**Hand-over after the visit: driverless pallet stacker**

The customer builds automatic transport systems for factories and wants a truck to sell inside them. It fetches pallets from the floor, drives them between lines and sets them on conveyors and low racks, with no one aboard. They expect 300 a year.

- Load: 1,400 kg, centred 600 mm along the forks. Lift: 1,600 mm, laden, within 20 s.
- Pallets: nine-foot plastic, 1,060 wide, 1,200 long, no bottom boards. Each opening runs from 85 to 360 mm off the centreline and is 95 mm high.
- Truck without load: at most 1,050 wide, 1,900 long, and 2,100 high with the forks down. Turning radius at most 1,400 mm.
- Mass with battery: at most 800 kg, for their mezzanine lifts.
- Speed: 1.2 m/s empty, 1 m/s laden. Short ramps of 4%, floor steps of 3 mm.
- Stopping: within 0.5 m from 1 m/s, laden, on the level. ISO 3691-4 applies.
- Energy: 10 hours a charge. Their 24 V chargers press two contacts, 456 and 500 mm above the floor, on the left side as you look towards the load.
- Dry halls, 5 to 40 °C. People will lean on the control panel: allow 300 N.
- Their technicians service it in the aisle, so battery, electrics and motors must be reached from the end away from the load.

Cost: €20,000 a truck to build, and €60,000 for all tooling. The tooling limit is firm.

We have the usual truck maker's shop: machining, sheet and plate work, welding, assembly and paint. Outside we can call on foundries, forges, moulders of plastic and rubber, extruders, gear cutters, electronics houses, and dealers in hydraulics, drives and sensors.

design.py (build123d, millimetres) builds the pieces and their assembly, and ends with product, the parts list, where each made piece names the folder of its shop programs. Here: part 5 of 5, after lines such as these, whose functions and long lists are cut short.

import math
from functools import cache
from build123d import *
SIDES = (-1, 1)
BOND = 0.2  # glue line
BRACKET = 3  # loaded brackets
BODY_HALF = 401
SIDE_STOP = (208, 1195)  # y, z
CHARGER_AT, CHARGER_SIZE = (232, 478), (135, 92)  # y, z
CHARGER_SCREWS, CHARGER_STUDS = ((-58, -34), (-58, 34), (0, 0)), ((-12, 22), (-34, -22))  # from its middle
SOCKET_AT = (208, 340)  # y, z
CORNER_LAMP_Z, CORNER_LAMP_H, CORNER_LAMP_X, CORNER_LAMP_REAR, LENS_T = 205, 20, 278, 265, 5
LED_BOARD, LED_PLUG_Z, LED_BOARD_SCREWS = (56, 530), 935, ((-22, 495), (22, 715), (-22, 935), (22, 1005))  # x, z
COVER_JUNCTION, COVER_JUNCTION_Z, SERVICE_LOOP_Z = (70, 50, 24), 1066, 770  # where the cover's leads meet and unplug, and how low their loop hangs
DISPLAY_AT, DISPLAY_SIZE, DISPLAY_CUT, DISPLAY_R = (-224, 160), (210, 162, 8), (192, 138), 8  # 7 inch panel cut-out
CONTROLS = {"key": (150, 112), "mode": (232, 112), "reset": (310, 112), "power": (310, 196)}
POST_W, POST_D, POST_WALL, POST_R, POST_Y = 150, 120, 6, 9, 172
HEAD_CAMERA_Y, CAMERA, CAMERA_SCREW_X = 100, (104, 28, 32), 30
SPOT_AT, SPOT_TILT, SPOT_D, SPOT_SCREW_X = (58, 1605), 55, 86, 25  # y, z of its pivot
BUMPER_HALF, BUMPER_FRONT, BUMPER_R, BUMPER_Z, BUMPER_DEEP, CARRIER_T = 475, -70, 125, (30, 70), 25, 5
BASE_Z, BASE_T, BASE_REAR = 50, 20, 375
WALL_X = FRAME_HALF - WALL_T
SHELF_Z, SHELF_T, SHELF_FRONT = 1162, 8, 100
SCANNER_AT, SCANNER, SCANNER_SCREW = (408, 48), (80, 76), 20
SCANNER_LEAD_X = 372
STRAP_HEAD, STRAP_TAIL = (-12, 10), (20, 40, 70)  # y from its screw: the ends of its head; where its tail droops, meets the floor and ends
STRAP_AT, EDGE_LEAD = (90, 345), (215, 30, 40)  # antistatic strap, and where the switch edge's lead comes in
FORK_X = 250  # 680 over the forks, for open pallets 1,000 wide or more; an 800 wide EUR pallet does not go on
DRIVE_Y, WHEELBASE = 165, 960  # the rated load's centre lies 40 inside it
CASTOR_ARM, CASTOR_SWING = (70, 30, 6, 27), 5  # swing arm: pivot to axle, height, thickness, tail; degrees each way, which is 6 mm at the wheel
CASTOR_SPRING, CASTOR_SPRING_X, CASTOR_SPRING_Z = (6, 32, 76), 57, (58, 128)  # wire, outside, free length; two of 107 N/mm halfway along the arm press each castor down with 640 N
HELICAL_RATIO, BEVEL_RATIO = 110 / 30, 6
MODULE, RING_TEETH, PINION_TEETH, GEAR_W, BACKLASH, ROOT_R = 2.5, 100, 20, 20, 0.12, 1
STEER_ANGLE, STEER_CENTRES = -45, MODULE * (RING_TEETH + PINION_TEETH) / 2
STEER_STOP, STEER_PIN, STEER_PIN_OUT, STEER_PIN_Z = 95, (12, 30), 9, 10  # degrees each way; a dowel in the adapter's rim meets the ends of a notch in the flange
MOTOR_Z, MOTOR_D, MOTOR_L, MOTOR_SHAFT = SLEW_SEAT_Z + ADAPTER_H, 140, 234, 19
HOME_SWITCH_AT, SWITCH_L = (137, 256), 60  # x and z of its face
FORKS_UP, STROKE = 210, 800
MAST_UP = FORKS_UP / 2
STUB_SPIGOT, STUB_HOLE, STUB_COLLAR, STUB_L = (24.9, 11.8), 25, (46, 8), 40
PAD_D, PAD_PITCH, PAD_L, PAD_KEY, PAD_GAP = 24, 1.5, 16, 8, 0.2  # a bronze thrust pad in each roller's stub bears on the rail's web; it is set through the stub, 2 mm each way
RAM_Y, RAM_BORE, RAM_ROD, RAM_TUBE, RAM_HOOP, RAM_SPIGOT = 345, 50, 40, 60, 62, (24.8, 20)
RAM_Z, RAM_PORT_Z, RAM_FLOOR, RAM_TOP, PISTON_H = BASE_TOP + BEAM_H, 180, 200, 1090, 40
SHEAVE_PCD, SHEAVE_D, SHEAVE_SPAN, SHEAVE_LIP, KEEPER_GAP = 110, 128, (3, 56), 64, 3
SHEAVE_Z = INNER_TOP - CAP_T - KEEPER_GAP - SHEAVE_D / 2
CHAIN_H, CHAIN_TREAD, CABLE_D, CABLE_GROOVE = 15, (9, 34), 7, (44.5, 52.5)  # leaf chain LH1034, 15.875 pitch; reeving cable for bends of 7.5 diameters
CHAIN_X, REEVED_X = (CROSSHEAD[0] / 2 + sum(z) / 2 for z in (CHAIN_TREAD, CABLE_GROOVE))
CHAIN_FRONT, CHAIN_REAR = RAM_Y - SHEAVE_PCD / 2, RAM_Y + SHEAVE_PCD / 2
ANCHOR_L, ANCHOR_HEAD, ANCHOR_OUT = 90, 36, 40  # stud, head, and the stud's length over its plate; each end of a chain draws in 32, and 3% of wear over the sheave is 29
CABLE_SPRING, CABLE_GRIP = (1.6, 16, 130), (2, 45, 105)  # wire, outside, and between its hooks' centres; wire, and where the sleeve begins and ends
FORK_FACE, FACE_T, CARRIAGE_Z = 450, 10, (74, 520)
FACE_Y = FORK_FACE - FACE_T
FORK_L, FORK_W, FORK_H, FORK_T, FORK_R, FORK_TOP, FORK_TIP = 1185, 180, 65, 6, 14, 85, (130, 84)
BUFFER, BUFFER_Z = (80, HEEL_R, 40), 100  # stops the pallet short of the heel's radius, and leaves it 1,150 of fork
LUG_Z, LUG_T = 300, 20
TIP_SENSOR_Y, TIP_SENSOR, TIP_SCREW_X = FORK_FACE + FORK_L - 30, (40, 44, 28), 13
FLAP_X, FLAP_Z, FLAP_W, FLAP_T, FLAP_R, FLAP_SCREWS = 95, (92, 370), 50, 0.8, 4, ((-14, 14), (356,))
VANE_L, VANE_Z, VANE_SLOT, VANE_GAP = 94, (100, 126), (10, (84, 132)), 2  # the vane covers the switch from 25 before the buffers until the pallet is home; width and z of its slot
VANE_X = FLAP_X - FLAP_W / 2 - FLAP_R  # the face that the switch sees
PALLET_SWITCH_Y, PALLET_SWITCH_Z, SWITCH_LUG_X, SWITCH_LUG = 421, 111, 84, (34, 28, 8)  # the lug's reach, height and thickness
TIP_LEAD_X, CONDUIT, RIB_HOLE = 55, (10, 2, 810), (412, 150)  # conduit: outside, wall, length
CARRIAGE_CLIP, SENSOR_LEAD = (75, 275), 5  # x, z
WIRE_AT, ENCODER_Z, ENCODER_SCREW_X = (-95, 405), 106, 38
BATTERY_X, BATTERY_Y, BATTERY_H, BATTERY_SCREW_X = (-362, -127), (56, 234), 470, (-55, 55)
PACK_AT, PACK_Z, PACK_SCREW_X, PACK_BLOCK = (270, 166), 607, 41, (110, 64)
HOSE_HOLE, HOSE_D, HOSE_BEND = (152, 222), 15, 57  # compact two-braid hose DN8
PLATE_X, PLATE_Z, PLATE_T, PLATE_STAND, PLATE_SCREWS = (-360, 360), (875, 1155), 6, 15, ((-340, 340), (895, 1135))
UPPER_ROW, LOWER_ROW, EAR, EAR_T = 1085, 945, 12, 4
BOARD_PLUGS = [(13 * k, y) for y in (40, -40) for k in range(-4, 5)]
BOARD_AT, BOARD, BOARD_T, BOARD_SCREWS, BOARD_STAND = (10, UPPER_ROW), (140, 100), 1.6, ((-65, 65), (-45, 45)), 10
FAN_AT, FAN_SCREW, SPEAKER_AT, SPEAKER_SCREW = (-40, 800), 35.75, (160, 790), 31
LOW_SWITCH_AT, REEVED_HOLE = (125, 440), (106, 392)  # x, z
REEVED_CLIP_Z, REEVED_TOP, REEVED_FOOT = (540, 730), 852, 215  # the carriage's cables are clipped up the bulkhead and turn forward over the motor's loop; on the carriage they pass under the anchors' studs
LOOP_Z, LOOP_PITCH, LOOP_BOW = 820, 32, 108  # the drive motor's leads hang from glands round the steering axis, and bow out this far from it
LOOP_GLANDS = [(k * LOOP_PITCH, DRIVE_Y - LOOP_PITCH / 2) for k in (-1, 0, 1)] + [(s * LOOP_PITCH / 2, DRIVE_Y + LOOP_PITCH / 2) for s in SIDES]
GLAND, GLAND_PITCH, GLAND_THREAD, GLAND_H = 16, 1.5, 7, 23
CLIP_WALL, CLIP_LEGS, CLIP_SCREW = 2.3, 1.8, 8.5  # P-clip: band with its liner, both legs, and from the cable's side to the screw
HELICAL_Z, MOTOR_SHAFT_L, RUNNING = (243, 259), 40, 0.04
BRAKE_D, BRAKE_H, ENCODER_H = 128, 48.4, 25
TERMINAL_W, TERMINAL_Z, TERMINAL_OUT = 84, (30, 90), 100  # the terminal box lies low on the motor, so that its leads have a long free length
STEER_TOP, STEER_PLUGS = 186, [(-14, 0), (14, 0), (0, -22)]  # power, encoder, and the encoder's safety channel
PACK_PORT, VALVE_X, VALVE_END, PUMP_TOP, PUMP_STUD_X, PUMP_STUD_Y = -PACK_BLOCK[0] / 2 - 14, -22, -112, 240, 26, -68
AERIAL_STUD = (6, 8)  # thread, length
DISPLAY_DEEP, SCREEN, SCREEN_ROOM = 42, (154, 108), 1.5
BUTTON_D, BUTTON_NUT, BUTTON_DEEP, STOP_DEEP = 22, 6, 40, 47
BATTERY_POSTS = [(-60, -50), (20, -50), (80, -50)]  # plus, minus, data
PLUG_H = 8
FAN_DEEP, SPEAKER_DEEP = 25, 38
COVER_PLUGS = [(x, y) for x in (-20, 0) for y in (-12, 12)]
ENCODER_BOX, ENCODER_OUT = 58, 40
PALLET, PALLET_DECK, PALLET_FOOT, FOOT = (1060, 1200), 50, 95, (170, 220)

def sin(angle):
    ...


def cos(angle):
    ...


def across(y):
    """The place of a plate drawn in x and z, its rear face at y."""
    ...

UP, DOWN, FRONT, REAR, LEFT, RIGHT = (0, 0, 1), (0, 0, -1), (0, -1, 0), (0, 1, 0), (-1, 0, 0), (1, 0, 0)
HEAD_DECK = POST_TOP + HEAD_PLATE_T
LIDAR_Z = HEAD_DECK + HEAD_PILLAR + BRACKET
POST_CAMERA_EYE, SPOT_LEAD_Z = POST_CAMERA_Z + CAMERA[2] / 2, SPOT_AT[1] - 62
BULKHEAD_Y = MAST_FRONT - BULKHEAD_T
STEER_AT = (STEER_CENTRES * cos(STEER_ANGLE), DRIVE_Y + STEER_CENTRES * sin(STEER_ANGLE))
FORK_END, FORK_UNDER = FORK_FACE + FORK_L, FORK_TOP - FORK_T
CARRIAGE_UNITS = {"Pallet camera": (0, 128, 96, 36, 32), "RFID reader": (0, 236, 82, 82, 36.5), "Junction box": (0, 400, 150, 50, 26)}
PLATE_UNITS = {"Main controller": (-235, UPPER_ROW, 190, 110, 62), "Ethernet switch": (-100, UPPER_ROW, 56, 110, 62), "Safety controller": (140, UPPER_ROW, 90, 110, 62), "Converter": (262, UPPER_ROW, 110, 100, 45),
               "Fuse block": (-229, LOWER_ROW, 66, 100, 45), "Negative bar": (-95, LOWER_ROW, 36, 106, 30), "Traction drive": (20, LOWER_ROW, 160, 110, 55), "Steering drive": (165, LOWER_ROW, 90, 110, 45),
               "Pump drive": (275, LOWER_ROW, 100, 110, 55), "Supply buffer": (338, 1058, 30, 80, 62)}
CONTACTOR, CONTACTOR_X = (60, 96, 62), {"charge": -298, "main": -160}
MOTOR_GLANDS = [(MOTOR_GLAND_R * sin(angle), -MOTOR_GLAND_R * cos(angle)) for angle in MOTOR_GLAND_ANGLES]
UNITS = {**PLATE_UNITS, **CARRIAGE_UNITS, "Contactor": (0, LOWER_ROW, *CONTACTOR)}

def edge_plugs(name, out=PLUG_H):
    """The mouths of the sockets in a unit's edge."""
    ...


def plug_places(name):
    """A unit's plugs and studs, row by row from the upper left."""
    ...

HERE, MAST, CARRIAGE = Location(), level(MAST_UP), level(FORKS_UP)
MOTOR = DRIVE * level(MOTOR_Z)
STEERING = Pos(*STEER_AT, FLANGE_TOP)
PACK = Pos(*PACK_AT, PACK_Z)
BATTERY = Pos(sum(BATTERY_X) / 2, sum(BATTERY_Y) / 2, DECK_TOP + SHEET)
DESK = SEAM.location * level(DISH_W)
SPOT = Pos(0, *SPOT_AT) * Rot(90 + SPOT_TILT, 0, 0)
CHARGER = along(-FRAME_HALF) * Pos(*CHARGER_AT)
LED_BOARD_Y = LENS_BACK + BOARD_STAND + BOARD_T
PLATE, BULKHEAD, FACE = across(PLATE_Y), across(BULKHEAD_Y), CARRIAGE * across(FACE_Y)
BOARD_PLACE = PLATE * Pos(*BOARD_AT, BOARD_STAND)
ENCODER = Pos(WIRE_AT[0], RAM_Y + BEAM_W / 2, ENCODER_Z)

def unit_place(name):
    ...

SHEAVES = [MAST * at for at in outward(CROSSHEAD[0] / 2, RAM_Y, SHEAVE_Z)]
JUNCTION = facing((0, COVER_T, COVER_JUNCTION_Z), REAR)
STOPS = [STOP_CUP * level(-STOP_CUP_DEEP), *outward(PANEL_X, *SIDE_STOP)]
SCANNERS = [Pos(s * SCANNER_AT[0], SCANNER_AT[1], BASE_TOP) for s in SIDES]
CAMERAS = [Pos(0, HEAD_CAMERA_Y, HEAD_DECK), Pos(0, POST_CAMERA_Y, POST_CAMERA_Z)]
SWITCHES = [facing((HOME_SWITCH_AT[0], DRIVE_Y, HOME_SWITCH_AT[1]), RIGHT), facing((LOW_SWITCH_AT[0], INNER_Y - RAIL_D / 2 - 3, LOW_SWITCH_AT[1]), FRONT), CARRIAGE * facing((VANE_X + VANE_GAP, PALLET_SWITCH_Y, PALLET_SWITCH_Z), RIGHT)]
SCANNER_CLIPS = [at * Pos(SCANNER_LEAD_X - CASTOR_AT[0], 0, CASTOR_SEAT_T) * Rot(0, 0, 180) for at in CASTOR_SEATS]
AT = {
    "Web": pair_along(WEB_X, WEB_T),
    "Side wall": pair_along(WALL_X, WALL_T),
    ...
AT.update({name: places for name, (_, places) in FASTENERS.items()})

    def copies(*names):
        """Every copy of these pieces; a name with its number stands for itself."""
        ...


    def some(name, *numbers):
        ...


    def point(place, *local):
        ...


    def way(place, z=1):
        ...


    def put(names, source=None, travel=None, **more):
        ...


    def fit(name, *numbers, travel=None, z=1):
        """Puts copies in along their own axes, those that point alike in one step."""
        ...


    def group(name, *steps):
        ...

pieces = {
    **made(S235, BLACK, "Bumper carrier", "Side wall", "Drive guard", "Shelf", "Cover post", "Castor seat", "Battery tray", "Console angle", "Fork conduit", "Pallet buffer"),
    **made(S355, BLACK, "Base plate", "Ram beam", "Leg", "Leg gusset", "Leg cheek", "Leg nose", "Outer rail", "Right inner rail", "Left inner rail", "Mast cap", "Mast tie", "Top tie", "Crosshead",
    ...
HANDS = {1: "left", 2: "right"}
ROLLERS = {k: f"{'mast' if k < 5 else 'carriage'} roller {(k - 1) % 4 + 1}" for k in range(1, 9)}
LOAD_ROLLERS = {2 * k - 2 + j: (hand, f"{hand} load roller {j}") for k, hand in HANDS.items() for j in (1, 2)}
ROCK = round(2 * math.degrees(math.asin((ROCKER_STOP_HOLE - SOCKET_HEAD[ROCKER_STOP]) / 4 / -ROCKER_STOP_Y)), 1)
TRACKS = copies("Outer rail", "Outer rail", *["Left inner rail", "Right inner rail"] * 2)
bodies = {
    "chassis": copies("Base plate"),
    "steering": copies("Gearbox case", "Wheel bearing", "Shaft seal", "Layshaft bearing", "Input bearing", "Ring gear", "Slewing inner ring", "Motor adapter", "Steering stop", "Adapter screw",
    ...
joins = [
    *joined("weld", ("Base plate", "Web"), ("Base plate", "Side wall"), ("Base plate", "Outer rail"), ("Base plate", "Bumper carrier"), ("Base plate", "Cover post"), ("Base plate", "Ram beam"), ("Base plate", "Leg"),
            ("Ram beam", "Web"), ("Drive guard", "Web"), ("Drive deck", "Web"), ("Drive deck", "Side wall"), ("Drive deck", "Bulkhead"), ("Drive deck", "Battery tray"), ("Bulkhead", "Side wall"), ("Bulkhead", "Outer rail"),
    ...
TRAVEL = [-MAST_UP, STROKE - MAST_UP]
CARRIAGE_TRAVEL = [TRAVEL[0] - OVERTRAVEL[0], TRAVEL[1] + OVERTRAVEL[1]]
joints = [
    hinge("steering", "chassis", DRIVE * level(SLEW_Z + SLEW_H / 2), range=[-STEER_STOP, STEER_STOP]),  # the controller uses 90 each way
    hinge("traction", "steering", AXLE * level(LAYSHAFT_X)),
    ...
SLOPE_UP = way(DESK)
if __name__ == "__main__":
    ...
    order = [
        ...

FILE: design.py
        *[group(f"{hand} tandem", put(f"Rocker-{2 * k - 1}"), put(some("Roller axle", 2 * k - 1, 2 * k), RIGHT, 15), put(some("Rocker pin", 4 * k - 3, 4 * k - 2), UP, 45),
                put(some("Roller spacer", 4 * k - 2, 4 * k), RIGHT, 80), *[put(f"@{hand} load roller {j}", RIGHT, 80) for j in (1, 2)], put(some("Roller spacer", 4 * k - 3, 4 * k - 1), RIGHT, 15),
                put(f"Rocker-{2 * k}", RIGHT, 15), put(some("Rocker pin", 4 * k - 1, 4 * k), UP, 45), put(f"Rocker bush-{2 * k - 1}", LEFT, 15), put(f"Rocker bush-{2 * k}", RIGHT, 15)) for k, hand in HANDS.items()],
        *[put(f"@{hand} tandem", UP, 80) for hand in HANDS.values()], *fit("Load axle", travel=130), put("Axle pin", UP, 50), *fit("Rocker stop", travel=25),
        put("Castor shim", DOWN, 130), *[put([f"Castor plate-{k}", f"Castor fork-{k}", f"Castor arm-{k}", f"Castor wheel-{k}", *some("Castor spring", 2 * k - 1, 2 * k)], DOWN, 130) for k in HANDS], *fit("Castor screw"),
        group("traction motor", put(["Traction motor", "Motor stator", "Traction rotor", "Motor bearing", "Motor brake", "Motor encoder"]), put("Motor key", RIGHT, 10)),
        group("drive unit", put(["Gearbox case", "Wheel shaft", "Wheel bearing", "Shaft seal", "Layshaft", "Layshaft bearing", "Input pinion", "Input bearing"]),
              put(["Wheel rim", "Wheel tyre"], LEFT, 130), *fit("Wheel screw"), put("Ring gear", UP, 80), put(["Slewing inner ring", "Slewing outer ring"], UP, 60), put("Motor adapter", UP, 40), *fit("Adapter screw"),
              put("Steering stop", FRONT, 25)),
        put("@drive unit", DOWN, 360), put(some("Slewing screw", 2, 3), UP, 1000), put(some("Slewing screw", 1, 4, 5, 6, 7, 8), path=[[0, 0, 80], [0, -300, 0]]),
        put("@traction motor", path=[[0, 0, MOTOR_SHAFT_L + 5], [-30, -100, 0], [0, -170, 0]]), put("Motor screw", path=[[0, 0, 330], [0, -300, 0]]),
        *[put(f"{name}-1", path=[[SWITCH_L, 0, 0], [0, -200, 0]]) for name in ("Proximity switch", "Switch nut")], put("Proximity switch-2", FRONT, 260), put("Switch nut-2", FRONT, 260),
        group("steering motor", put(["Steering motor", "Steering shaft"]), put("Pinion key", (cos(STEER_ANGLE + 180), sin(STEER_ANGLE + 180), 0), 10), put("Steering pinion", DOWN, 30), put("Pinion washer", DOWN, 5), *fit("Pinion screw")),
        put("@steering motor", path=[[0, 0, 90], [0, -150, 0]]), put("Steering screw", path=[[0, 0, 200], [0, -150, 0]]),
        put(["Ram barrel", "Ram rod"], path=[[0, 0, 25], [0, 100, 0]]), *fit("Ram screw"), put("Ram clamp", REAR, 50), *fit("Clamp screw"),
        group("power pack", put("Power pack"), put("Pack plate", REAR, 10), *fit("Pack screw")), put("@power pack", FRONT, 260), *fit("Pack plate screw", travel=260),
        put("Wire encoder", REAR, 20), *fit("Encoder screw"), put("Antistatic strap", DOWN, 10), *fit("Strap screw"),
        *[step for k in (1, 2) for step in (group(f"anchor {k}", put(f"Chain anchor-{k}"), put(f"Anchor lock nut-{k}", DOWN, ANCHOR_L)), put(f"@anchor {k}", UP, ANCHOR_L))],
        put("Eye bolt", UP, 15), put("Cable spring", in_place="opened"), put("Cable grip", in_place="threaded"),
        *[group(f"anchor {k}", put(f"Chain anchor-{k}"), put(f"Anchor lock nut-{k}", DOWN, ANCHOR_L)) for k in (3, 4)],
        group("carriage", put("Face plate"), put("Fork rib", path=[[0, 0, -20], [0, 0, -500]]), put("Fork", UP, 450), put(["Fork tip", "Fork conduit"], DOWN, 70), put("Pallet buffer", REAR, 10), put(["Roller plate", "Chain lug", "Switch lug"], FRONT, 100), put("Carriage bar", UP, 20),
              *fit("Roller stub", 5, 6, 7, 8, travel=20), *[put([f"Roller race-{k}", f"Roller tyre-{k}"], way(AT["Roller race"][k - 1]), STUB_L) for k in (5, 6, 7, 8)], *fit("Shaft circlip", 5, 6, 7, 8, travel=10),
              *fit("Thrust pad", 5, 6, 7, 8, travel=PAD_L), *fit("Cable gland", 8, 9, travel=10),
              put(list(CARRIAGE_UNITS), FRONT, 20), *fit("Sensor screw"), put("Proximity switch-3", path=[[28, 0, 0], [0, -60, 0]]), put("Switch nut-3", path=[[38, 0, 0], [0, -60, 0]]), put("Pallet flap", REAR, VANE_L), *fit("Flap screw"),
              put("Tip sensor", DOWN, 40), *fit("Tip screw"), *fit("Wire screw"), put("Carriage clip", FRONT, 15), *fit("Clip screw", 3, 4), put("@anchor 3", UP, ANCHOR_L), put("@anchor 4", UP, ANCHOR_L), put("Anchor nut", DOWN, ANCHOR_L)),
        *[group(f"{hand} sheave", put(f"Sheave-{k}"), put([f"Sheave bearing inner-{k}", f"Sheave bearing outer-{k}"], way(SHEAVES[k - 1]), 50), *fit("Bore circlip", k, travel=25)) for k, hand in HANDS.items()],
        group("inner mast", put("Mast cap"), put("Top tie", DOWN, 30), put(["Right inner rail", "Left inner rail", "Crosshead"], DOWN, 30), put("Mast tie", FRONT, 20), *fit("Roller stub", 1, 2, 3, 4, 9, 10, travel=20),
              *[put([f"Roller race-{k}", f"Roller tyre-{k}"], way(AT["Roller race"][k - 1]), STUB_L) for k in (1, 2, 3, 4)],
              *[put(f"@{hand} sheave", way(SHEAVES[k - 1]), STUB_L + 5) for k, hand in HANDS.items()], *fit("Shaft circlip", 1, 2, 3, 4, 9, 10, travel=20), *fit("Thrust pad", 1, 2, 3, 4, travel=PAD_L), put("@carriage", DOWN, 600), *fit("Carriage stop")),
        put("@inner mast", UP, 1300), put("Rod pin", REAR, 55),

        put("Guard grommet", REAR, 12), put("Scanner clip", UP, 15), *fit("Clip screw", 1, 2), *[put(names, path=[[0, -20, 0], [0, 0, 40], [0, -240, 0]]) for names in ("Bulkhead clip", some("Clip screw", 5, 6, 7, 8))], put("Battery", FRONT, 260), put("Battery stop", FRONT, 60), *fit("Battery stop screw"), put("Battery clamp", path=[[0, 0, 15], [0, -260, 0]]),
        put(some("Battery screw", 1, 2), path=[[0, 0, 25], [0, -260, 0]]), *fit("Battery screw", 3, 4, travel=260),
        put("Fan", path=[[0, -10, 0], [0, 0, -55], [0, -260, 0]]), put("Speaker", FRONT, 260), *fit("Fan screw", travel=260), *fit("Speaker screw", travel=260), *fit("Plate standoff", travel=260),
        group("electrical plate", put("Electrical plate"), put([*PLATE_UNITS, "Contactor"], FRONT, 20), *fit("Unit screw"), *fit("Board standoff", 1, 2, 3, 4, travel=10), put("IO board", FRONT, 20), *fit("Board screw", 1, 2, 3, 4)),
        put("@electrical plate", FRONT, 200), *fit("Plate screw"),
        put(["Charging block", "Charging bar"], LEFT, 30), *fit("Charger screw"),
        group("lidar", put("Levelling plate"), put(["Lidar", "Lidar window"], UP, 10), *fit("Lidar screw")),
        group("post camera", put("Camera bracket"), put("Post camera", UP, 10), *fit("Post camera screw")),
        group("post", put("Post foot"), put("Post", UP, 10), put("Head plate", UP, 10), put("Console angle-2", LEFT, 10), put("Console angle-4", RIGHT, 10), put("Post grommet", FRONT, 10)),
        put("Post dowel", UP, 20), put("@post", UP, 30), *fit("Post screw"),
        put("Head camera", FRONT, 30), *fit("Head camera screw"), *fit("Head pillar", 1, 2, 3, 4, travel=15), put("@lidar", UP, 20), *fit("Head pillar", 5, 6, 7, 8, travel=15), put("Head hood", UP, 200), put("Hood washer", UP, 5), *fit("Hood screw"),
        put(["Spot bracket", "@post camera"], FRONT, 60), *fit("Bracket screw"), put(["Spot lamp", "Spot lens"], FRONT, 70), *fit("Spot screw"), *fit("Aerial", travel=15), put("Type plate", FRONT, 10),
        group("front cover", put("Front cover"), put(["Right corner panel", "Right corner lens"], (cos(45), -sin(45), 0), 60), put(["Left corner panel", "Left corner lens"], (-cos(45), -sin(45), 0), 60), put("Badge", FRONT, 10),
              put("Right LED strip", (-cos(45), sin(45), 0), 30), put("Left LED strip", (cos(45), sin(45), 0), 30), put(["Signal lens", "Stop cup", "Cover junction"], REAR, 20),
              *fit("Board standoff", 5, 6, 7, 8, travel=10), put("LED board", REAR, 10), *fit("Board screw", 5, 6, 7, 8),
              put(["Stop button-1", "Stop head-1"], FRONT, 40), *fit("Stop nut", 1, travel=15), put("Stop contacts-1", REAR, 10)),
        *[put([f"Scanner-{k}", f"Scanner window-{k}"], (s * cos(45), -sin(45), 0), 100) for k, s in zip(HANDS, SIDES)], *fit("Scanner screw"),
        *[group(f"{hand} panel", put(f"{hand.capitalize()} side panel"), put([f"Stop button-{k + 1}", f"Stop head-{k + 1}"], (s, 0, 0), 20), *fit("Stop nut", k + 1, travel=15), put(f"Stop contacts-{k + 1}", (-s, 0, 0), 10),
                *([put("Pendant socket", LEFT, 45), *fit("Button nut", 5, travel=45), put(["Rating plate", "Pendant hanger"], LEFT, 10), *fit("Hanger screw")] if s < 0 else [])) for (k, hand), s in zip(HANDS.items(), SIDES)],
        put(["@left panel", "Skirt-1"], LEFT, 70), put(["@right panel", "Skirt-2"], RIGHT, 70), *fit("Panel screw"),
        group("console", put("Console"), put(["Display", "Screen"], SLOPE_UP, 50), *fit("Display screw"), put(["Key switch", "Mode switch", "Reset button", "Power lamp"], SLOPE_UP, 50), *fit("Button nut", 1, 2, 3, 4, travel=45)),
        put("@console", path=[[v * 60 for v in SLOPE_UP], [0, -300, 0]]), *fit("Console screw"),
        put("Switch edge", FRONT, 450), put("@front cover", FRONT, 400), *fit("Cover screw"),
        put("Pallet", UP, 20), put(["Box base", "Box sleeve", "Box lid"], UP, 20),
    ]

    def cable(d, finish, *corners, bend=None):
        """A run through corners, each rounded to bend or to a little over three diameters; a corner lies on the chassis unless a body's name stands before it."""
        body, places = "chassis", []
        for corner in corners:
            if isinstance(corner, str):
                body = corner
            else:
                places.append((body, Vector(corner)))
        ways = [(b - a).normalized() for (_, a), (_, b) in zip(places, places[1:])]
        through = [(*places[0], ways[0])]
        for (body, at), before, after in zip(places[1:], ways, ways[1:]):
            reach = max(3, (bend or 3.2 * d) * math.tan(math.radians(before.get_angle(after)) / 2))
            through += [(body, at - before * reach, before), (body, at + after * reach, after)]
        through.append((*places[-1], ways[-1]))
        return {"d": d, "finish": finish, "through": [[body, [round(v, 2) for v in at], [round(v, 4) for v in heading]] for body, at, heading in through]}

    def leaving(name, k, lane):
        """From a plug on the electrical plate forward to y = lane."""
        if name == "IO board":
            x, y, z = point(BOARD_PLACE, *BOARD_PLUGS[k], BOARD_T)
        else:
            unit, place = ("Contactor", PLATE * Pos(CONTACTOR_X[name], LOWER_ROW)) if name in CONTACTOR_X else (name, unit_place(name))
            x, y, z = point(place, *plug_places(unit)[k], UNITS[unit][4] + PLUG_H)
        return [(x, y, z), (x, lane, z)]

    def feed(d, finish, plug, lane, *corners):
        """From a device through corners, then up the lane to its plug."""
        return cable(d, finish, *corners, "chassis", *reversed(leaving(*plug, lane)))

    def link(d, finish, first, second, lane):
        return feed(d, finish, second, lane, *leaving(*first, lane))

    def lifted(*corners):
        return ["forks", *[(x, y, z + FORKS_UP) for x, y, z in corners]]

    def reeved(x):
        """From the fork side over a sheave to the chassis side."""
        z, r = SHEAVE_Z + MAST_UP, SHEAVE_PCD / 2
        return [["mast", [x, RAM_Y + r * cos(a), z + r * sin(a)], [0, -sin(a), cos(a)]] for a in range(0, 181, 45)]

    def over_sheave(x, down, up):
        return {**down, "through": down["through"] + reeved(x) + up["through"]}

    def riser(s, x, y, lane, foot):
        """Up through the deck's notch at one side, and forward over the battery's level."""
        return [(s * x, y, foot), (s * x, y, PLATE_Z[0] - 20), (s * (x - 20), lane, PLATE_Z[0] - 10)]

    def under_desk(x, v, deep):
        return [point(DESK, x, v, -deep), point(DESK, x, v, -deep - 28), (x, SHELF_FRONT - 25, SHELF_Z + 22)]

    def down_post(x, y, z, plug):
        return [(x, y, z), (x, y, leaving(*plug, 0)[0][2])]

    RED, MINUS, PHASE, SIGNAL, DATA, SAFE = "red rubber", "black rubber", "#e8701a rubber", "grey rubber", "#2f8f5b rubber", "yellow rubber"
    MAIN, SWITCH, SAFETY, BOARD_IO, BAR, FUSES = "Main controller", "Ethernet switch", "Safety controller", "IO board", "Negative bar", "Fuse block"
    posts = [point(BATTERY, *at, BATTERY_H + PLUG_H) for at in BATTERY_POSTS]
    clipped, clip_y = point(SCANNER_CLIPS[0], 0, 0, 3 + CLIP_WALL)[2], FACE_Y - SENSOR_LEAD / 2 - CLIP_WALL
    box, cover_plugs = [point(across(FACE_Y) * Pos(*UNITS["Junction box"][:2]), *at) for at in edge_plugs("Junction box")], [point(JUNCTION, *at, COVER_JUNCTION[2] + PLUG_H) for at in COVER_PLUGS]
    camera_plug, reader_plug = (point(across(FACE_Y) * Pos(*UNITS[name][:2]), *edge_plugs(name)[0]) for name in ("Pallet camera", "RFID reader"))
    grip_z, riser_y = point(AT["Cable grip"][0], 0, 0, CABLE_GRIP[1])[2], BULKHEAD_Y - CABLE_D / 2 - CLIP_WALL

    def into_box(k):
        return [(*box[k][:2], box[k][2] - 45), box[k]]

    def motor_loop(d, finish, plug, lane, k, spread, bow):
        """From the terminal box up beside the motor, in a free bow to a gland of the loop arm, and forward under the electrical plate."""
        (x, y), arm = MOTOR_GLANDS[k], LOOP_GLANDS[k]
        low = cable(d, finish, "steering", point(MOTOR, x, y, TERMINAL_OUT), point(MOTOR, x, y, TERMINAL_OUT + 60), *[(spread * x, DRIVE_Y - LOOP_BOW, z) for z in (bow - 20, bow)])
        high = feed(d, finish, plug, lane, (*arm, LOOP_Z - GLAND_H - 2), (*arm, LOOP_Z + 25), (arm[0], 120, LOOP_Z + 55))
        return {**low, "through": low["through"] + high["through"]}

    def down_motor(angle, *corners):
        """Through radii and heights at one side of the motor, into its terminal box."""
        return ["steering", *[point(MOTOR, r * sin(angle), -r * cos(angle), z) for r, z in (*corners, (corners[-1][0], TERMINAL_Z[1]))]]

    # Battery rail: 25.6 V 180 Ah, 300 A fuse, 50 mm2 as far as the 400 A main contactor; lifting while driving takes 241 A, and 390 A for a moment. The contactor feeds the traction drive (78 A, 200 A peak)
    #   and the pump drive (150 A) by 35 mm2 each and, through the 40 A fuse and 6 mm2, the steering drive (13 A, 40 A peak). The charging bars reach the fuse through the charge contactor (100 A).
    #   All return to the negative bar.
    # Key rail: 25.6 V, 10 A fuse, from ahead of the contactor through the key relay. It keeps the three drives and the steering encoder alive, and the drives charge their capacitors from it before the contactor closes.
    # Logic rail: 24 V 8 A from the converter, behind the key relay and the 15 A fuse: main controller, Ethernet switch, safety controller with scanners and brake (30 W), and IO board.
    #   The switch powers lidar, three cameras and display over Ethernet: 29 W of its 60.
    #   The supply buffer stands between converter and safety controller. It feeds the controller, and through it scanners, brake, main contactor and the traction encoder, for 1 s at up to 72 W;
    #   they draw about 60. Its lead to the controller also carries its two signals, and without the ready signal the truck doesn't drive.
    # Traction drive: three phases of 16 mm2; it has the encoder's signal from the safety controller's feed-through, and no lead to the brake. Steering drive: a motor cable and an encoder cable. Pump drive: the pump's speed, and the lowering valve's current.
    #   CAN links the three drives and the IO board to the main controller, as it does the battery.
    # Safety controller: reads three stop buttons, switch edge, both scanners, reset button, mode switch, the pendant's stop and enable, the main contactor's mirror contact, the safety channels
    #   of the traction and steering encoders with the straight-ahead switch as a check, and the wire encoder with the low switch as a check. From speed, direction, angle, height and mode it picks
    #   the scanners' fields and the top speed: 0.3 m/s forks first, in tight turns and with the forks over 300 mm. It alone feeds the brake's two coils, and breaks both poles of each.
    #   Anyone in a field stops the pump, breaks the lowering valve's lead, and has the traction drive ramp down at 2 m/s2, or at its peak torque when laden (a stop of category 1); at rest the torque
    #   comes off and the brake closes. A missed ramp, a lost supply, a stop button or the edge takes the torque off at once and drops the brake's first stage; button and edge also drop the main contactor.
    #   The second stage follows at rest, or after 0.05 s if the truck slows at less than 1.6 m/s2, which it does only under a load.
    # IO board: drives charge contactor, fan, speaker, spot, lamps and LED board; reads the charge contactor's mirror contact, and links the carriage's input module.
    # Brake and encoder are wired to the motor's terminal box. The five leads from there are torsion cable for 360 degrees a metre, and hang free for 365 mm or more: 260 a metre at full lock, where they are still slack.
    # The front cover's two leads hang in a loop that lets it come off by 400 mm, and then unplug at its junction box.
    cables = [
        feed(13, RED, (FUSES, 5), 96, posts[0], (*posts[0][:2], 880)),
        feed(13, MINUS, (BAR, 5), 96, posts[1], (*posts[1][:2], 875)),
        feed(6, DATA, (MAIN, 6), 80, posts[2], (*posts[2][:2], 1000)),
        link(13, RED, (FUSES, 2), ("main", 2), 104),
        link(11, RED, ("charge", 2), (FUSES, 2), 112),
        link(11, RED, ("main", 0), ("Traction drive", 0), 110),
        link(11, RED, ("main", 0), ("Pump drive", 0), 70),
        link(11, MINUS, (BAR, 3), ("Traction drive", 1), 95),
        link(11, MINUS, (BAR, 4), ("Pump drive", 4), 48),
        link(6, RED, ("main", 0), (FUSES, 1), 126),
        link(6, RED, (FUSES, 4), ("Steering drive", 2), 90),
        link(6, MINUS, (BAR, 2), ("Steering drive", 5), 84),
        link(5, RED, (FUSES, 0), ("Converter", 6), 55),
        link(5, MINUS, (BAR, 0), ("Converter", 7), 62),
        *[link(4, RED, *run) for run in (((FUSES, 3), ("Traction drive", 9), 140), (("Traction drive", 9), ("Steering drive", 6), 136), (("Steering drive", 6), ("Pump drive", 1), 138))],
        *[feed(11, colour, ("Pump drive", k), lane, point(PACK, x, PUMP_STUD_Y, PUMP_TOP - 40), point(PACK, x, lane - PACK_AT[1], PUMP_TOP - 40)) for colour, k, lane, x in ((RED, 7, 60, PUMP_STUD_X), (MINUS, 5, 60, -PUMP_STUD_X))],
        *[feed(11, colour, plug, lane, point(CHARGER, y - 7, z, 14), (6 - WALL_X, lane, CHARGER_AT[1] + z), (6 - WALL_X, lane, top)) for (y, z), colour, plug, lane, top in zip(CHARGER_STUDS, (RED, MINUS), (("charge", 0), (BAR, 1)), (100, 78), (975, 960))],
        *[motor_loop(9, PHASE, ("Traction drive", 5 + k), 120, k, 2, LOOP_Z - 120) for k in range(3)],
        cable(5, SAFE, *down_motor(-30, (BRAKE_D / 2, MOTOR_L + 38), (MOTOR_D / 2 + 3, MOTOR_L + 14))),
        cable(5, SAFE, *down_motor(30, (29, MOTOR_L + BRAKE_H + 14), (MOTOR_D / 2 + 3, MOTOR_L + BRAKE_H + 14))),
        *[motor_loop(6, SAFE, (SAFETY, plug), lane, k, 1.6, LOOP_Z - 150) for k, plug, lane in ((3, 23, 108), (4, 15, 120))],
        link(5, SIGNAL, (SAFETY, 22), ("Traction drive", 8), 100),
        *[feed(d, colour, plug, STEER_AT[1] + at[1], point(STEERING, *at, STEER_TOP), point(STEERING, *at, 400))
          for (d, colour, plug), at in zip(((8, PHASE, ("Steering drive", 3)), (6, SIGNAL, ("Steering drive", 4)), (5, SAFE, (SAFETY, 16))), STEER_PLUGS)],
        *[link(5, SIGNAL, ("Converter", k), plug, lane) for k, plug, lane in ((1, (MAIN, 5), 88), (2, (SWITCH, 6), 102), (4, (BOARD_IO, 0), 118), (3, ("Supply buffer", 0), 128))],
        link(5, SIGNAL, ("Supply buffer", 1), (SAFETY, 8), 128),
        *[link(6, DATA, *run) for run in (((MAIN, 8), (SWITCH, 4), 125), ((MAIN, 9), (BOARD_IO, 1), 108), ((BOARD_IO, 2), ("Traction drive", 2), 126), (("Traction drive", 4), ("Steering drive", 0), 134),
                                          (("Steering drive", 7), ("Pump drive", 2), 130), ((SWITCH, 3), (SAFETY, 3), 96))],
        *[link(5, SAFE, (SAFETY, k), plug, lane) for k, plug, lane in ((9, ("main", 1), 76), (10, ("Traction drive", 3), 122), (11, ("Steering drive", 1), 122), (13, ("Pump drive", 3), 116))],
        *[link(4, SIGNAL, (BOARD_IO, k), ("charge", 1), lane) for k, lane in ((9, 133), (11, 127))],
        *[feed(5, SAFE, (SAFETY, k), 80, point(STOPS[k], 0, 0, -STOP_DEEP), point(STOPS[k], 0, 0, -STOP_DEEP - 22), (s * 334, 80, SIDE_STOP[1]), (s * 300, 80, SHELF_Z - 20)) for k, s in zip(HANDS, SIDES)],
        *[feed(6, SAFE, (SAFETY, k), 90, point(at, -s * SCANNER[0] / 2, 0, 18), point(at, -s * 63, 0, 18), (s * (SCANNER_AT[0] - 63), SCANNER_AT[1], clipped), (s * SCANNER_LEAD_X, 95, clipped), *riser(s, SCANNER_LEAD_X, 188, 90, clipped)) for k, s, at in zip((6, 4), SIDES, SCANNERS)],
        feed(5, SAFE, (SAFETY, 7), 104, (EDGE_LEAD[0], BUMPER_FRONT + BUMPER_DEEP - BOND, EDGE_LEAD[2]), EDGE_LEAD, (*EDGE_LEAD[:2], 180), *riser(1, 372, 226, 104, 180)),
        feed(5, SAFE, (SAFETY, 17), 120, point(SWITCHES[0], 0, 0, SWITCH_L), point(SWITCHES[0], 0, 0, SWITCH_L + 30), *riser(1, 364, 202, 120, HOME_SWITCH_AT[1])),
        feed(5, SAFE, (SAFETY, 18), 116, point(SWITCHES[1], 0, 0, SWITCH_L), (LOW_SWITCH_AT[0], 116, LOW_SWITCH_AT[1]), (LOW_SWITCH_AT[0], 116, 1000)),
        feed(5, SAFE, (SAFETY, 19), 122, point(ENCODER, 18, 14, ENCODER_OUT - 4), point(ENCODER, 18, 14, 84), (-140, 280, 245), (-222, 280, 245), (-240, 231, 245), *riser(-1, 372, 231, 122, 245)),
        feed(5, SIGNAL, (MAIN, 7), 128, (-370, SOCKET_AT[0], SOCKET_AT[1] + 9.5), *riser(-1, 370, SOCKET_AT[0], 128, 0)[1:]),
        feed(5, SAFE, (SAFETY, 21), 86, (-370, SOCKET_AT[0] - 6, SOCKET_AT[1] + 7.5), *riser(-1, 370, SOCKET_AT[0] - 6, 86, 0)[1:]),
        link(5, SIGNAL, ("Pump drive", 6), (SAFETY, 12), 112),
        feed(5, SIGNAL, (SAFETY, 14), 92, point(PACK, VALVE_X, VALVE_END + 14, 18), point(PACK, VALVE_X, VALVE_END + 14, 70), (180, 92, 760)),
        feed(4, SIGNAL, (BOARD_IO, 7), 136, point(BULKHEAD, FAN_AT[0], FAN_AT[1] + 40, FAN_DEEP / 2), point(BULKHEAD, FAN_AT[0], FAN_AT[1] + 58, FAN_DEEP / 2), (FAN_AT[0], 136, FAN_AT[1] + 58)),
        feed(4, SIGNAL, (BOARD_IO, 8), 138, point(BULKHEAD, *SPEAKER_AT, SPEAKER_DEEP), (SPEAKER_AT[0], 138, SPEAKER_AT[1])),
        cable(5, SAFE, point(STOPS[0], 0, 0, -STOP_DEEP), point(STOPS[0], 0, 0, -STOP_DEEP - 22), (0, point(STOPS[0], 0, 0, -STOP_DEEP - 22)[1], cover_plugs[2][2]), cover_plugs[2]),
        cable(4, SIGNAL, (0, LED_BOARD_Y, LED_PLUG_Z), (0, 55, LED_PLUG_Z), (0, 55, cover_plugs[3][2]), cover_plugs[3]),
        *[cable(4, SIGNAL, (s * (BODY_HALF - 2.5), 105, CORNER_LAMP_Z), (s * 393, 105, CORNER_LAMP_Z + 4), *[(s * x, y, COVER_JUNCTION_Z) for x, y in ((393, 105), (386, 58), (344, 32), (200, 16), (COVER_JUNCTION[0] / 2, 16))]) for s in SIDES],
        *[feed(d, colour, plug, lane, at, (at[0], y, at[2]), (x, y, at[2] - 60), (x, y, SERVICE_LOOP_Z), (x, lane, SERVICE_LOOP_Z), (x, lane, 1010))
          for d, colour, plug, at, x, y, lane in ((5, SAFE, (SAFETY, 0), cover_plugs[0], -84, 62, 106), (6, SIGNAL, (BOARD_IO, 6), cover_plugs[1], -72, 56, 100))],
        feed(6, DATA, (SWITCH, 7), 75, *under_desk(*DISPLAY_AT, DISPLAY_DEEP)),
        *[feed(4, SIGNAL, plug, 75, *under_desk(*CONTROLS[name], BUTTON_DEEP), (CONTROLS[name][0], 75, SHELF_Z - 15)) for name, plug in (("key", (FUSES, 6)), ("mode", (SAFETY, 20)), ("reset", (SAFETY, 5)), ("power", (BOARD_IO, 4)))],
        feed(6, DATA, (SWITCH, 0), 115, (-12, POST_Y, LIDAR_Z), *down_post(-12, POST_Y, LIDAR_Z, (SWITCH, 0))[1:]),
        feed(6, DATA, (SWITCH, 1), 118, point(CAMERAS[0], 12, CAMERA[1] / 2, CAMERA[2] / 2), *down_post(12, 142, HEAD_DECK + CAMERA[2] / 2, (SWITCH, 1))),
        feed(6, DATA, (SWITCH, 2), 118, point(CAMERAS[1], 0, CAMERA[1] / 2, CAMERA[2] / 2), *down_post(0, 142, POST_CAMERA_EYE, (SWITCH, 2))),
        cable(5, SIGNAL, point(SPOT, 0, -SPOT_D / 2, 14), (0, point(SPOT, 0, -SPOT_D / 2, 14)[1], SPOT_LEAD_Z), (0, 168, SPOT_LEAD_Z), *reversed(leaving(BOARD_IO, 3, 168))),
        *[feed(3, MINUS, (MAIN, k + 1), 124 + 2 * k, point(at, 0, 0, -AERIAL_STUD[1]), point(at, 0, 0, -30 - 2 * k), *down_post(point(at, 0, 0, -30 - 2 * k)[0], 140, 1300, (MAIN, k + 1))) for k, at in enumerate(AT["Aerial"])],
        # Each reeved cable is fixed in a gland beside its chain, and pulled down with about 35 N by the spring under its grip; a slack loop leads on from there
        *[over_sheave(s * REEVED_X, cable(CABLE_D, colour, *lifted(*start, (s * REEVED_X, CHAIN_REAR, REEVED_FOOT), (s * REEVED_X, CHAIN_REAR, LUG_Z + 70))),
                      feed(CABLE_D, colour, plug, 118, (s * REEVED_X, CHAIN_FRONT, grip_z + 80), (s * REEVED_X, CHAIN_FRONT, grip_z - 12), (s * REEVED_X, CHAIN_FRONT + 50, grip_z - 62), (s * REEVED_X, CHAIN_FRONT + 50, REEVED_HOLE[1] + 55),
                           (s * REEVED_HOLE[0], CHAIN_FRONT + 50, REEVED_HOLE[1]), *[(s * REEVED_HOLE[0], y, z) for y, z in ((192, REEVED_HOLE[1]), (192, 435), (riser_y, 490), (riser_y, REEVED_TOP), (118, REEVED_TOP))]))
          for s, colour, plug, start in ((-1, SIGNAL, (BOARD_IO, 12), [*into_box(1)[::-1], (-55, box[1][1], 295), (-55, 414, REEVED_FOOT), (-100, 418, REEVED_FOOT)]),
                                         (1, DATA, (SWITCH, 5), [camera_plug, (112, *camera_plug[1:]), (112, camera_plug[1], 180)]))],
        *[cable(SENSOR_LEAD, SIGNAL, *lifted((s * FORK_X, TIP_SENSOR_Y - TIP_SENSOR[1] / 2, 57), (s * FORK_X, FORK_END - 100, 57), (s * (FORK_X - TIP_LEAD_X), FORK_END - 200, 57), (s * (FORK_X - TIP_LEAD_X), FORK_END - 350, FORK_UNDER - CONDUIT[0] / 2),
                                             (s * (FORK_X - TIP_LEAD_X), RIB_HOLE[0], FORK_UNDER - CONDUIT[0] / 2), (s * (FORK_X - TIP_LEAD_X), *RIB_HOLE), (s * CARRIAGE_CLIP[0], *RIB_HOLE),
                                             (s * CARRIAGE_CLIP[0], clip_y, CARRIAGE_CLIP[1] - 25), (s * CARRIAGE_CLIP[0], clip_y, CARRIAGE_CLIP[1] + 18), *into_box(2 + 2 * s))) for s in SIDES],
        cable(SENSOR_LEAD, SIGNAL, *lifted((VANE_X + VANE_GAP + SWITCH_L, PALLET_SWITCH_Y, PALLET_SWITCH_Z), (150, PALLET_SWITCH_Y, PALLET_SWITCH_Z), (150, 392, 138), (FLAP_X, 392, 190), (56, 412, 285), *into_box(3))),
        cable(SENSOR_LEAD, SIGNAL, *lifted(reader_plug, *into_box(2))),
        cable(BRACKET, MINUS, *[(STRAP_AT[0], STRAP_AT[1] + y, z - BRACKET / 2) for y, z in zip((STRAP_HEAD[1], *STRAP_TAIL), (BASE_Z, BASE_Z, BRACKET, BRACKET))]),
        cable(1, "steel", (*WIRE_AT, ENCODER_Z + ENCODER_OUT), *lifted((*WIRE_AT, LUG_Z - 5))),
        cable(HOSE_D, MINUS, point(PACK, PACK_PORT, 0, 0), (138, PACK_AT[1], PACK_Z), (*HOSE_HOLE, 470), (*HOSE_HOLE, RAM_PORT_Z), (HOSE_HOLE[0], RAM_Y, RAM_PORT_Z), (48, RAM_Y, RAM_PORT_Z), bend=HOSE_BEND),
        *[over_sheave(s * CHAIN_X, {"d": CHAIN_H, "finish": "blackened steel", "through": [["forks", point(AT["Chain anchor"][k + 1], 0, 0, 14), list(UP)]]},
                      {"through": [["chassis", point(AT["Chain anchor"][k - 1], 0, 0, 14), list(DOWN)]]}) for k, s in zip(HANDS, SIDES)],
    ]

    product = {
        "name": "Driverless pallet stacker",
        "yearly": 300,
        "pieces": pieces,
        "bodies": bodies,
        "joins": joins,
        "joints": joints,
        "stops": [{"joint": "mast", "at": end, "between": ["Ram rod-1", "Ram barrel-1"]} for end in TRAVEL] + [
            {"joint": "forks", "at": CARRIAGE_TRAVEL[0], "between": ["Roller tyre-5", "Carriage stop-1"]}, {"joint": "forks", "at": CARRIAGE_TRAVEL[1], "between": ["Roller plate-1", "Mast cap-1"]},
            *[{"joint": "steering", "at": s * STEER_STOP, "between": ["Steering stop-1", "Drive flange-1"]} for s in SIDES],
            *[{"joint": f"{hand} castor arm", "at": s * CASTOR_SWING, "between": [f"Castor arm-{k}", f"Castor fork-{k}"]} for k, hand in HANDS.items() for s in SIDES],
            *[{"joint": f"{hand} tandem", "at": s * ROCK, "between": [f"Rocker stop-{k}", f"Leg cheek-{3 * k - 2}"]} for k, hand in HANDS.items() for s in SIDES]],
        "springs": [{"copy": f"Castor spring-{j}", "from": [f"{hand} castor", point(AT["Castor spring"][j - 1], 0, 0, CASTOR_SPRING_Z[1] - CASTOR_SPRING_Z[0])], "to": [f"{hand} castor arm", point(AT["Castor spring"][j - 1])]}
                    for k, hand in HANDS.items() for j in (2 * k - 1, 2 * k)],
        "couples": [
            {"follows": "layshaft", "drive": "traction", "ratio": BEVEL_RATIO, "between": ["Layshaft-1", "Wheel shaft-1"], "unit": True},
            {"follows": "rotor", "drive": "layshaft", "ratio": -HELICAL_RATIO, "between": ["Input pinion-1", "Layshaft-1"], "unit": True},
            {"follows": "steering pinion", "drive": "steering", "ratio": -RING_TEETH / PINION_TEETH, "between": ["Steering pinion-1", "Ring gear-1"]},
            {"follows": "forks", "drive": "mast", "ratio": 1, "cable": True},
            *[{"follows": name, "drive": "mast" if k < 5 else "forks", "friction": True, "between": [f"Roller tyre-{k}", TRACKS[k - 1]]} for k, name in ROLLERS.items()],
        ],
        "rolls": {"along": list(FRONT), "driven_by": "traction", "wheels": [["traction", "Wheel tyre-1"], *[[f"{hand} castor wheel", f"Castor wheel-{k}"] for k, hand in HANDS.items()],
                                                                            *[[name, f"Load roller-{k}"] for k, (_, name) in LOAD_ROLLERS.items()]]},
        # The sprung castors leave the drive wheel 4.5 kN empty and 5.1 kN laden. Cover first, the laden truck stops from 1 m/s in 0.37 m on the drive's ramp, and in 0.34 m on both stages of the brake.
        # Empty, the ramp's 2 m/s2 and the first stage's 2.4 (2.9 at a fifth over its rating) stay under the 3.4 at which the load rollers would lift.
        # Forks first the tyre passes 2.1 kN at a friction of 0.6, and the safety controller holds the truck to 0.3 m/s, from which it stops in 0.05 m.
        "drives": [
            {"joint": "traction", "by": ["Motor stator-1", "Traction rotor-1"], "rated": 115, "peak": 300, "speed": 750, "brake": True},  # 1.5 m/s
            {"joint": "steering", "by": ["Steering motor-1", "Steering shaft-1"], "rated": 110, "peak": 300, "speed": 90},
            {"joint": "mast", "by": ["Ram barrel-1", "Ram rod-1"], "rated": 36000, "peak": 37000, "speed": 85, "brake": True},  # the pack's check valve holds the load, not a brake
        ],
        "tools": [{"on": "Fork-1", "at": point(CARRIAGE, 0, FORK_FACE + BUFFER[1] + 600, FORK_TOP), "payload_kg": 1400}],  # the load centre, midway between the forks
        "cables": cables,
        "order": order,
        "show": [{"light": True, "seconds": 0.3}, {"move": {"traction": 300}, "seconds": 1.2}, {"move": {"steering": 90}, "seconds": 0.7}, {"move": {"steering": 0}, "seconds": 0.6},
                 {"move": {"mast": TRAVEL[1]}, "seconds": 1.6}, {"move": {"mast": (PALLET_FOOT - FORK_TOP - FORKS_UP) / 2}, "seconds": 1.6}, {"move": {"mast": 0, "traction": 0}, "seconds": 1}],
        "carries": [{"on": copies("Fork"), "newtons": 13700}],
        "spec": {"grams": 680000, "size": [1705, 950, 1858], "volts": 25.6, "watts": 420, "run_hours": 10,
                 "loads": [{"in": "Ram barrel-1", "bar": 200}, {"joint": "steering", "newton_metres": 110}]},
    }
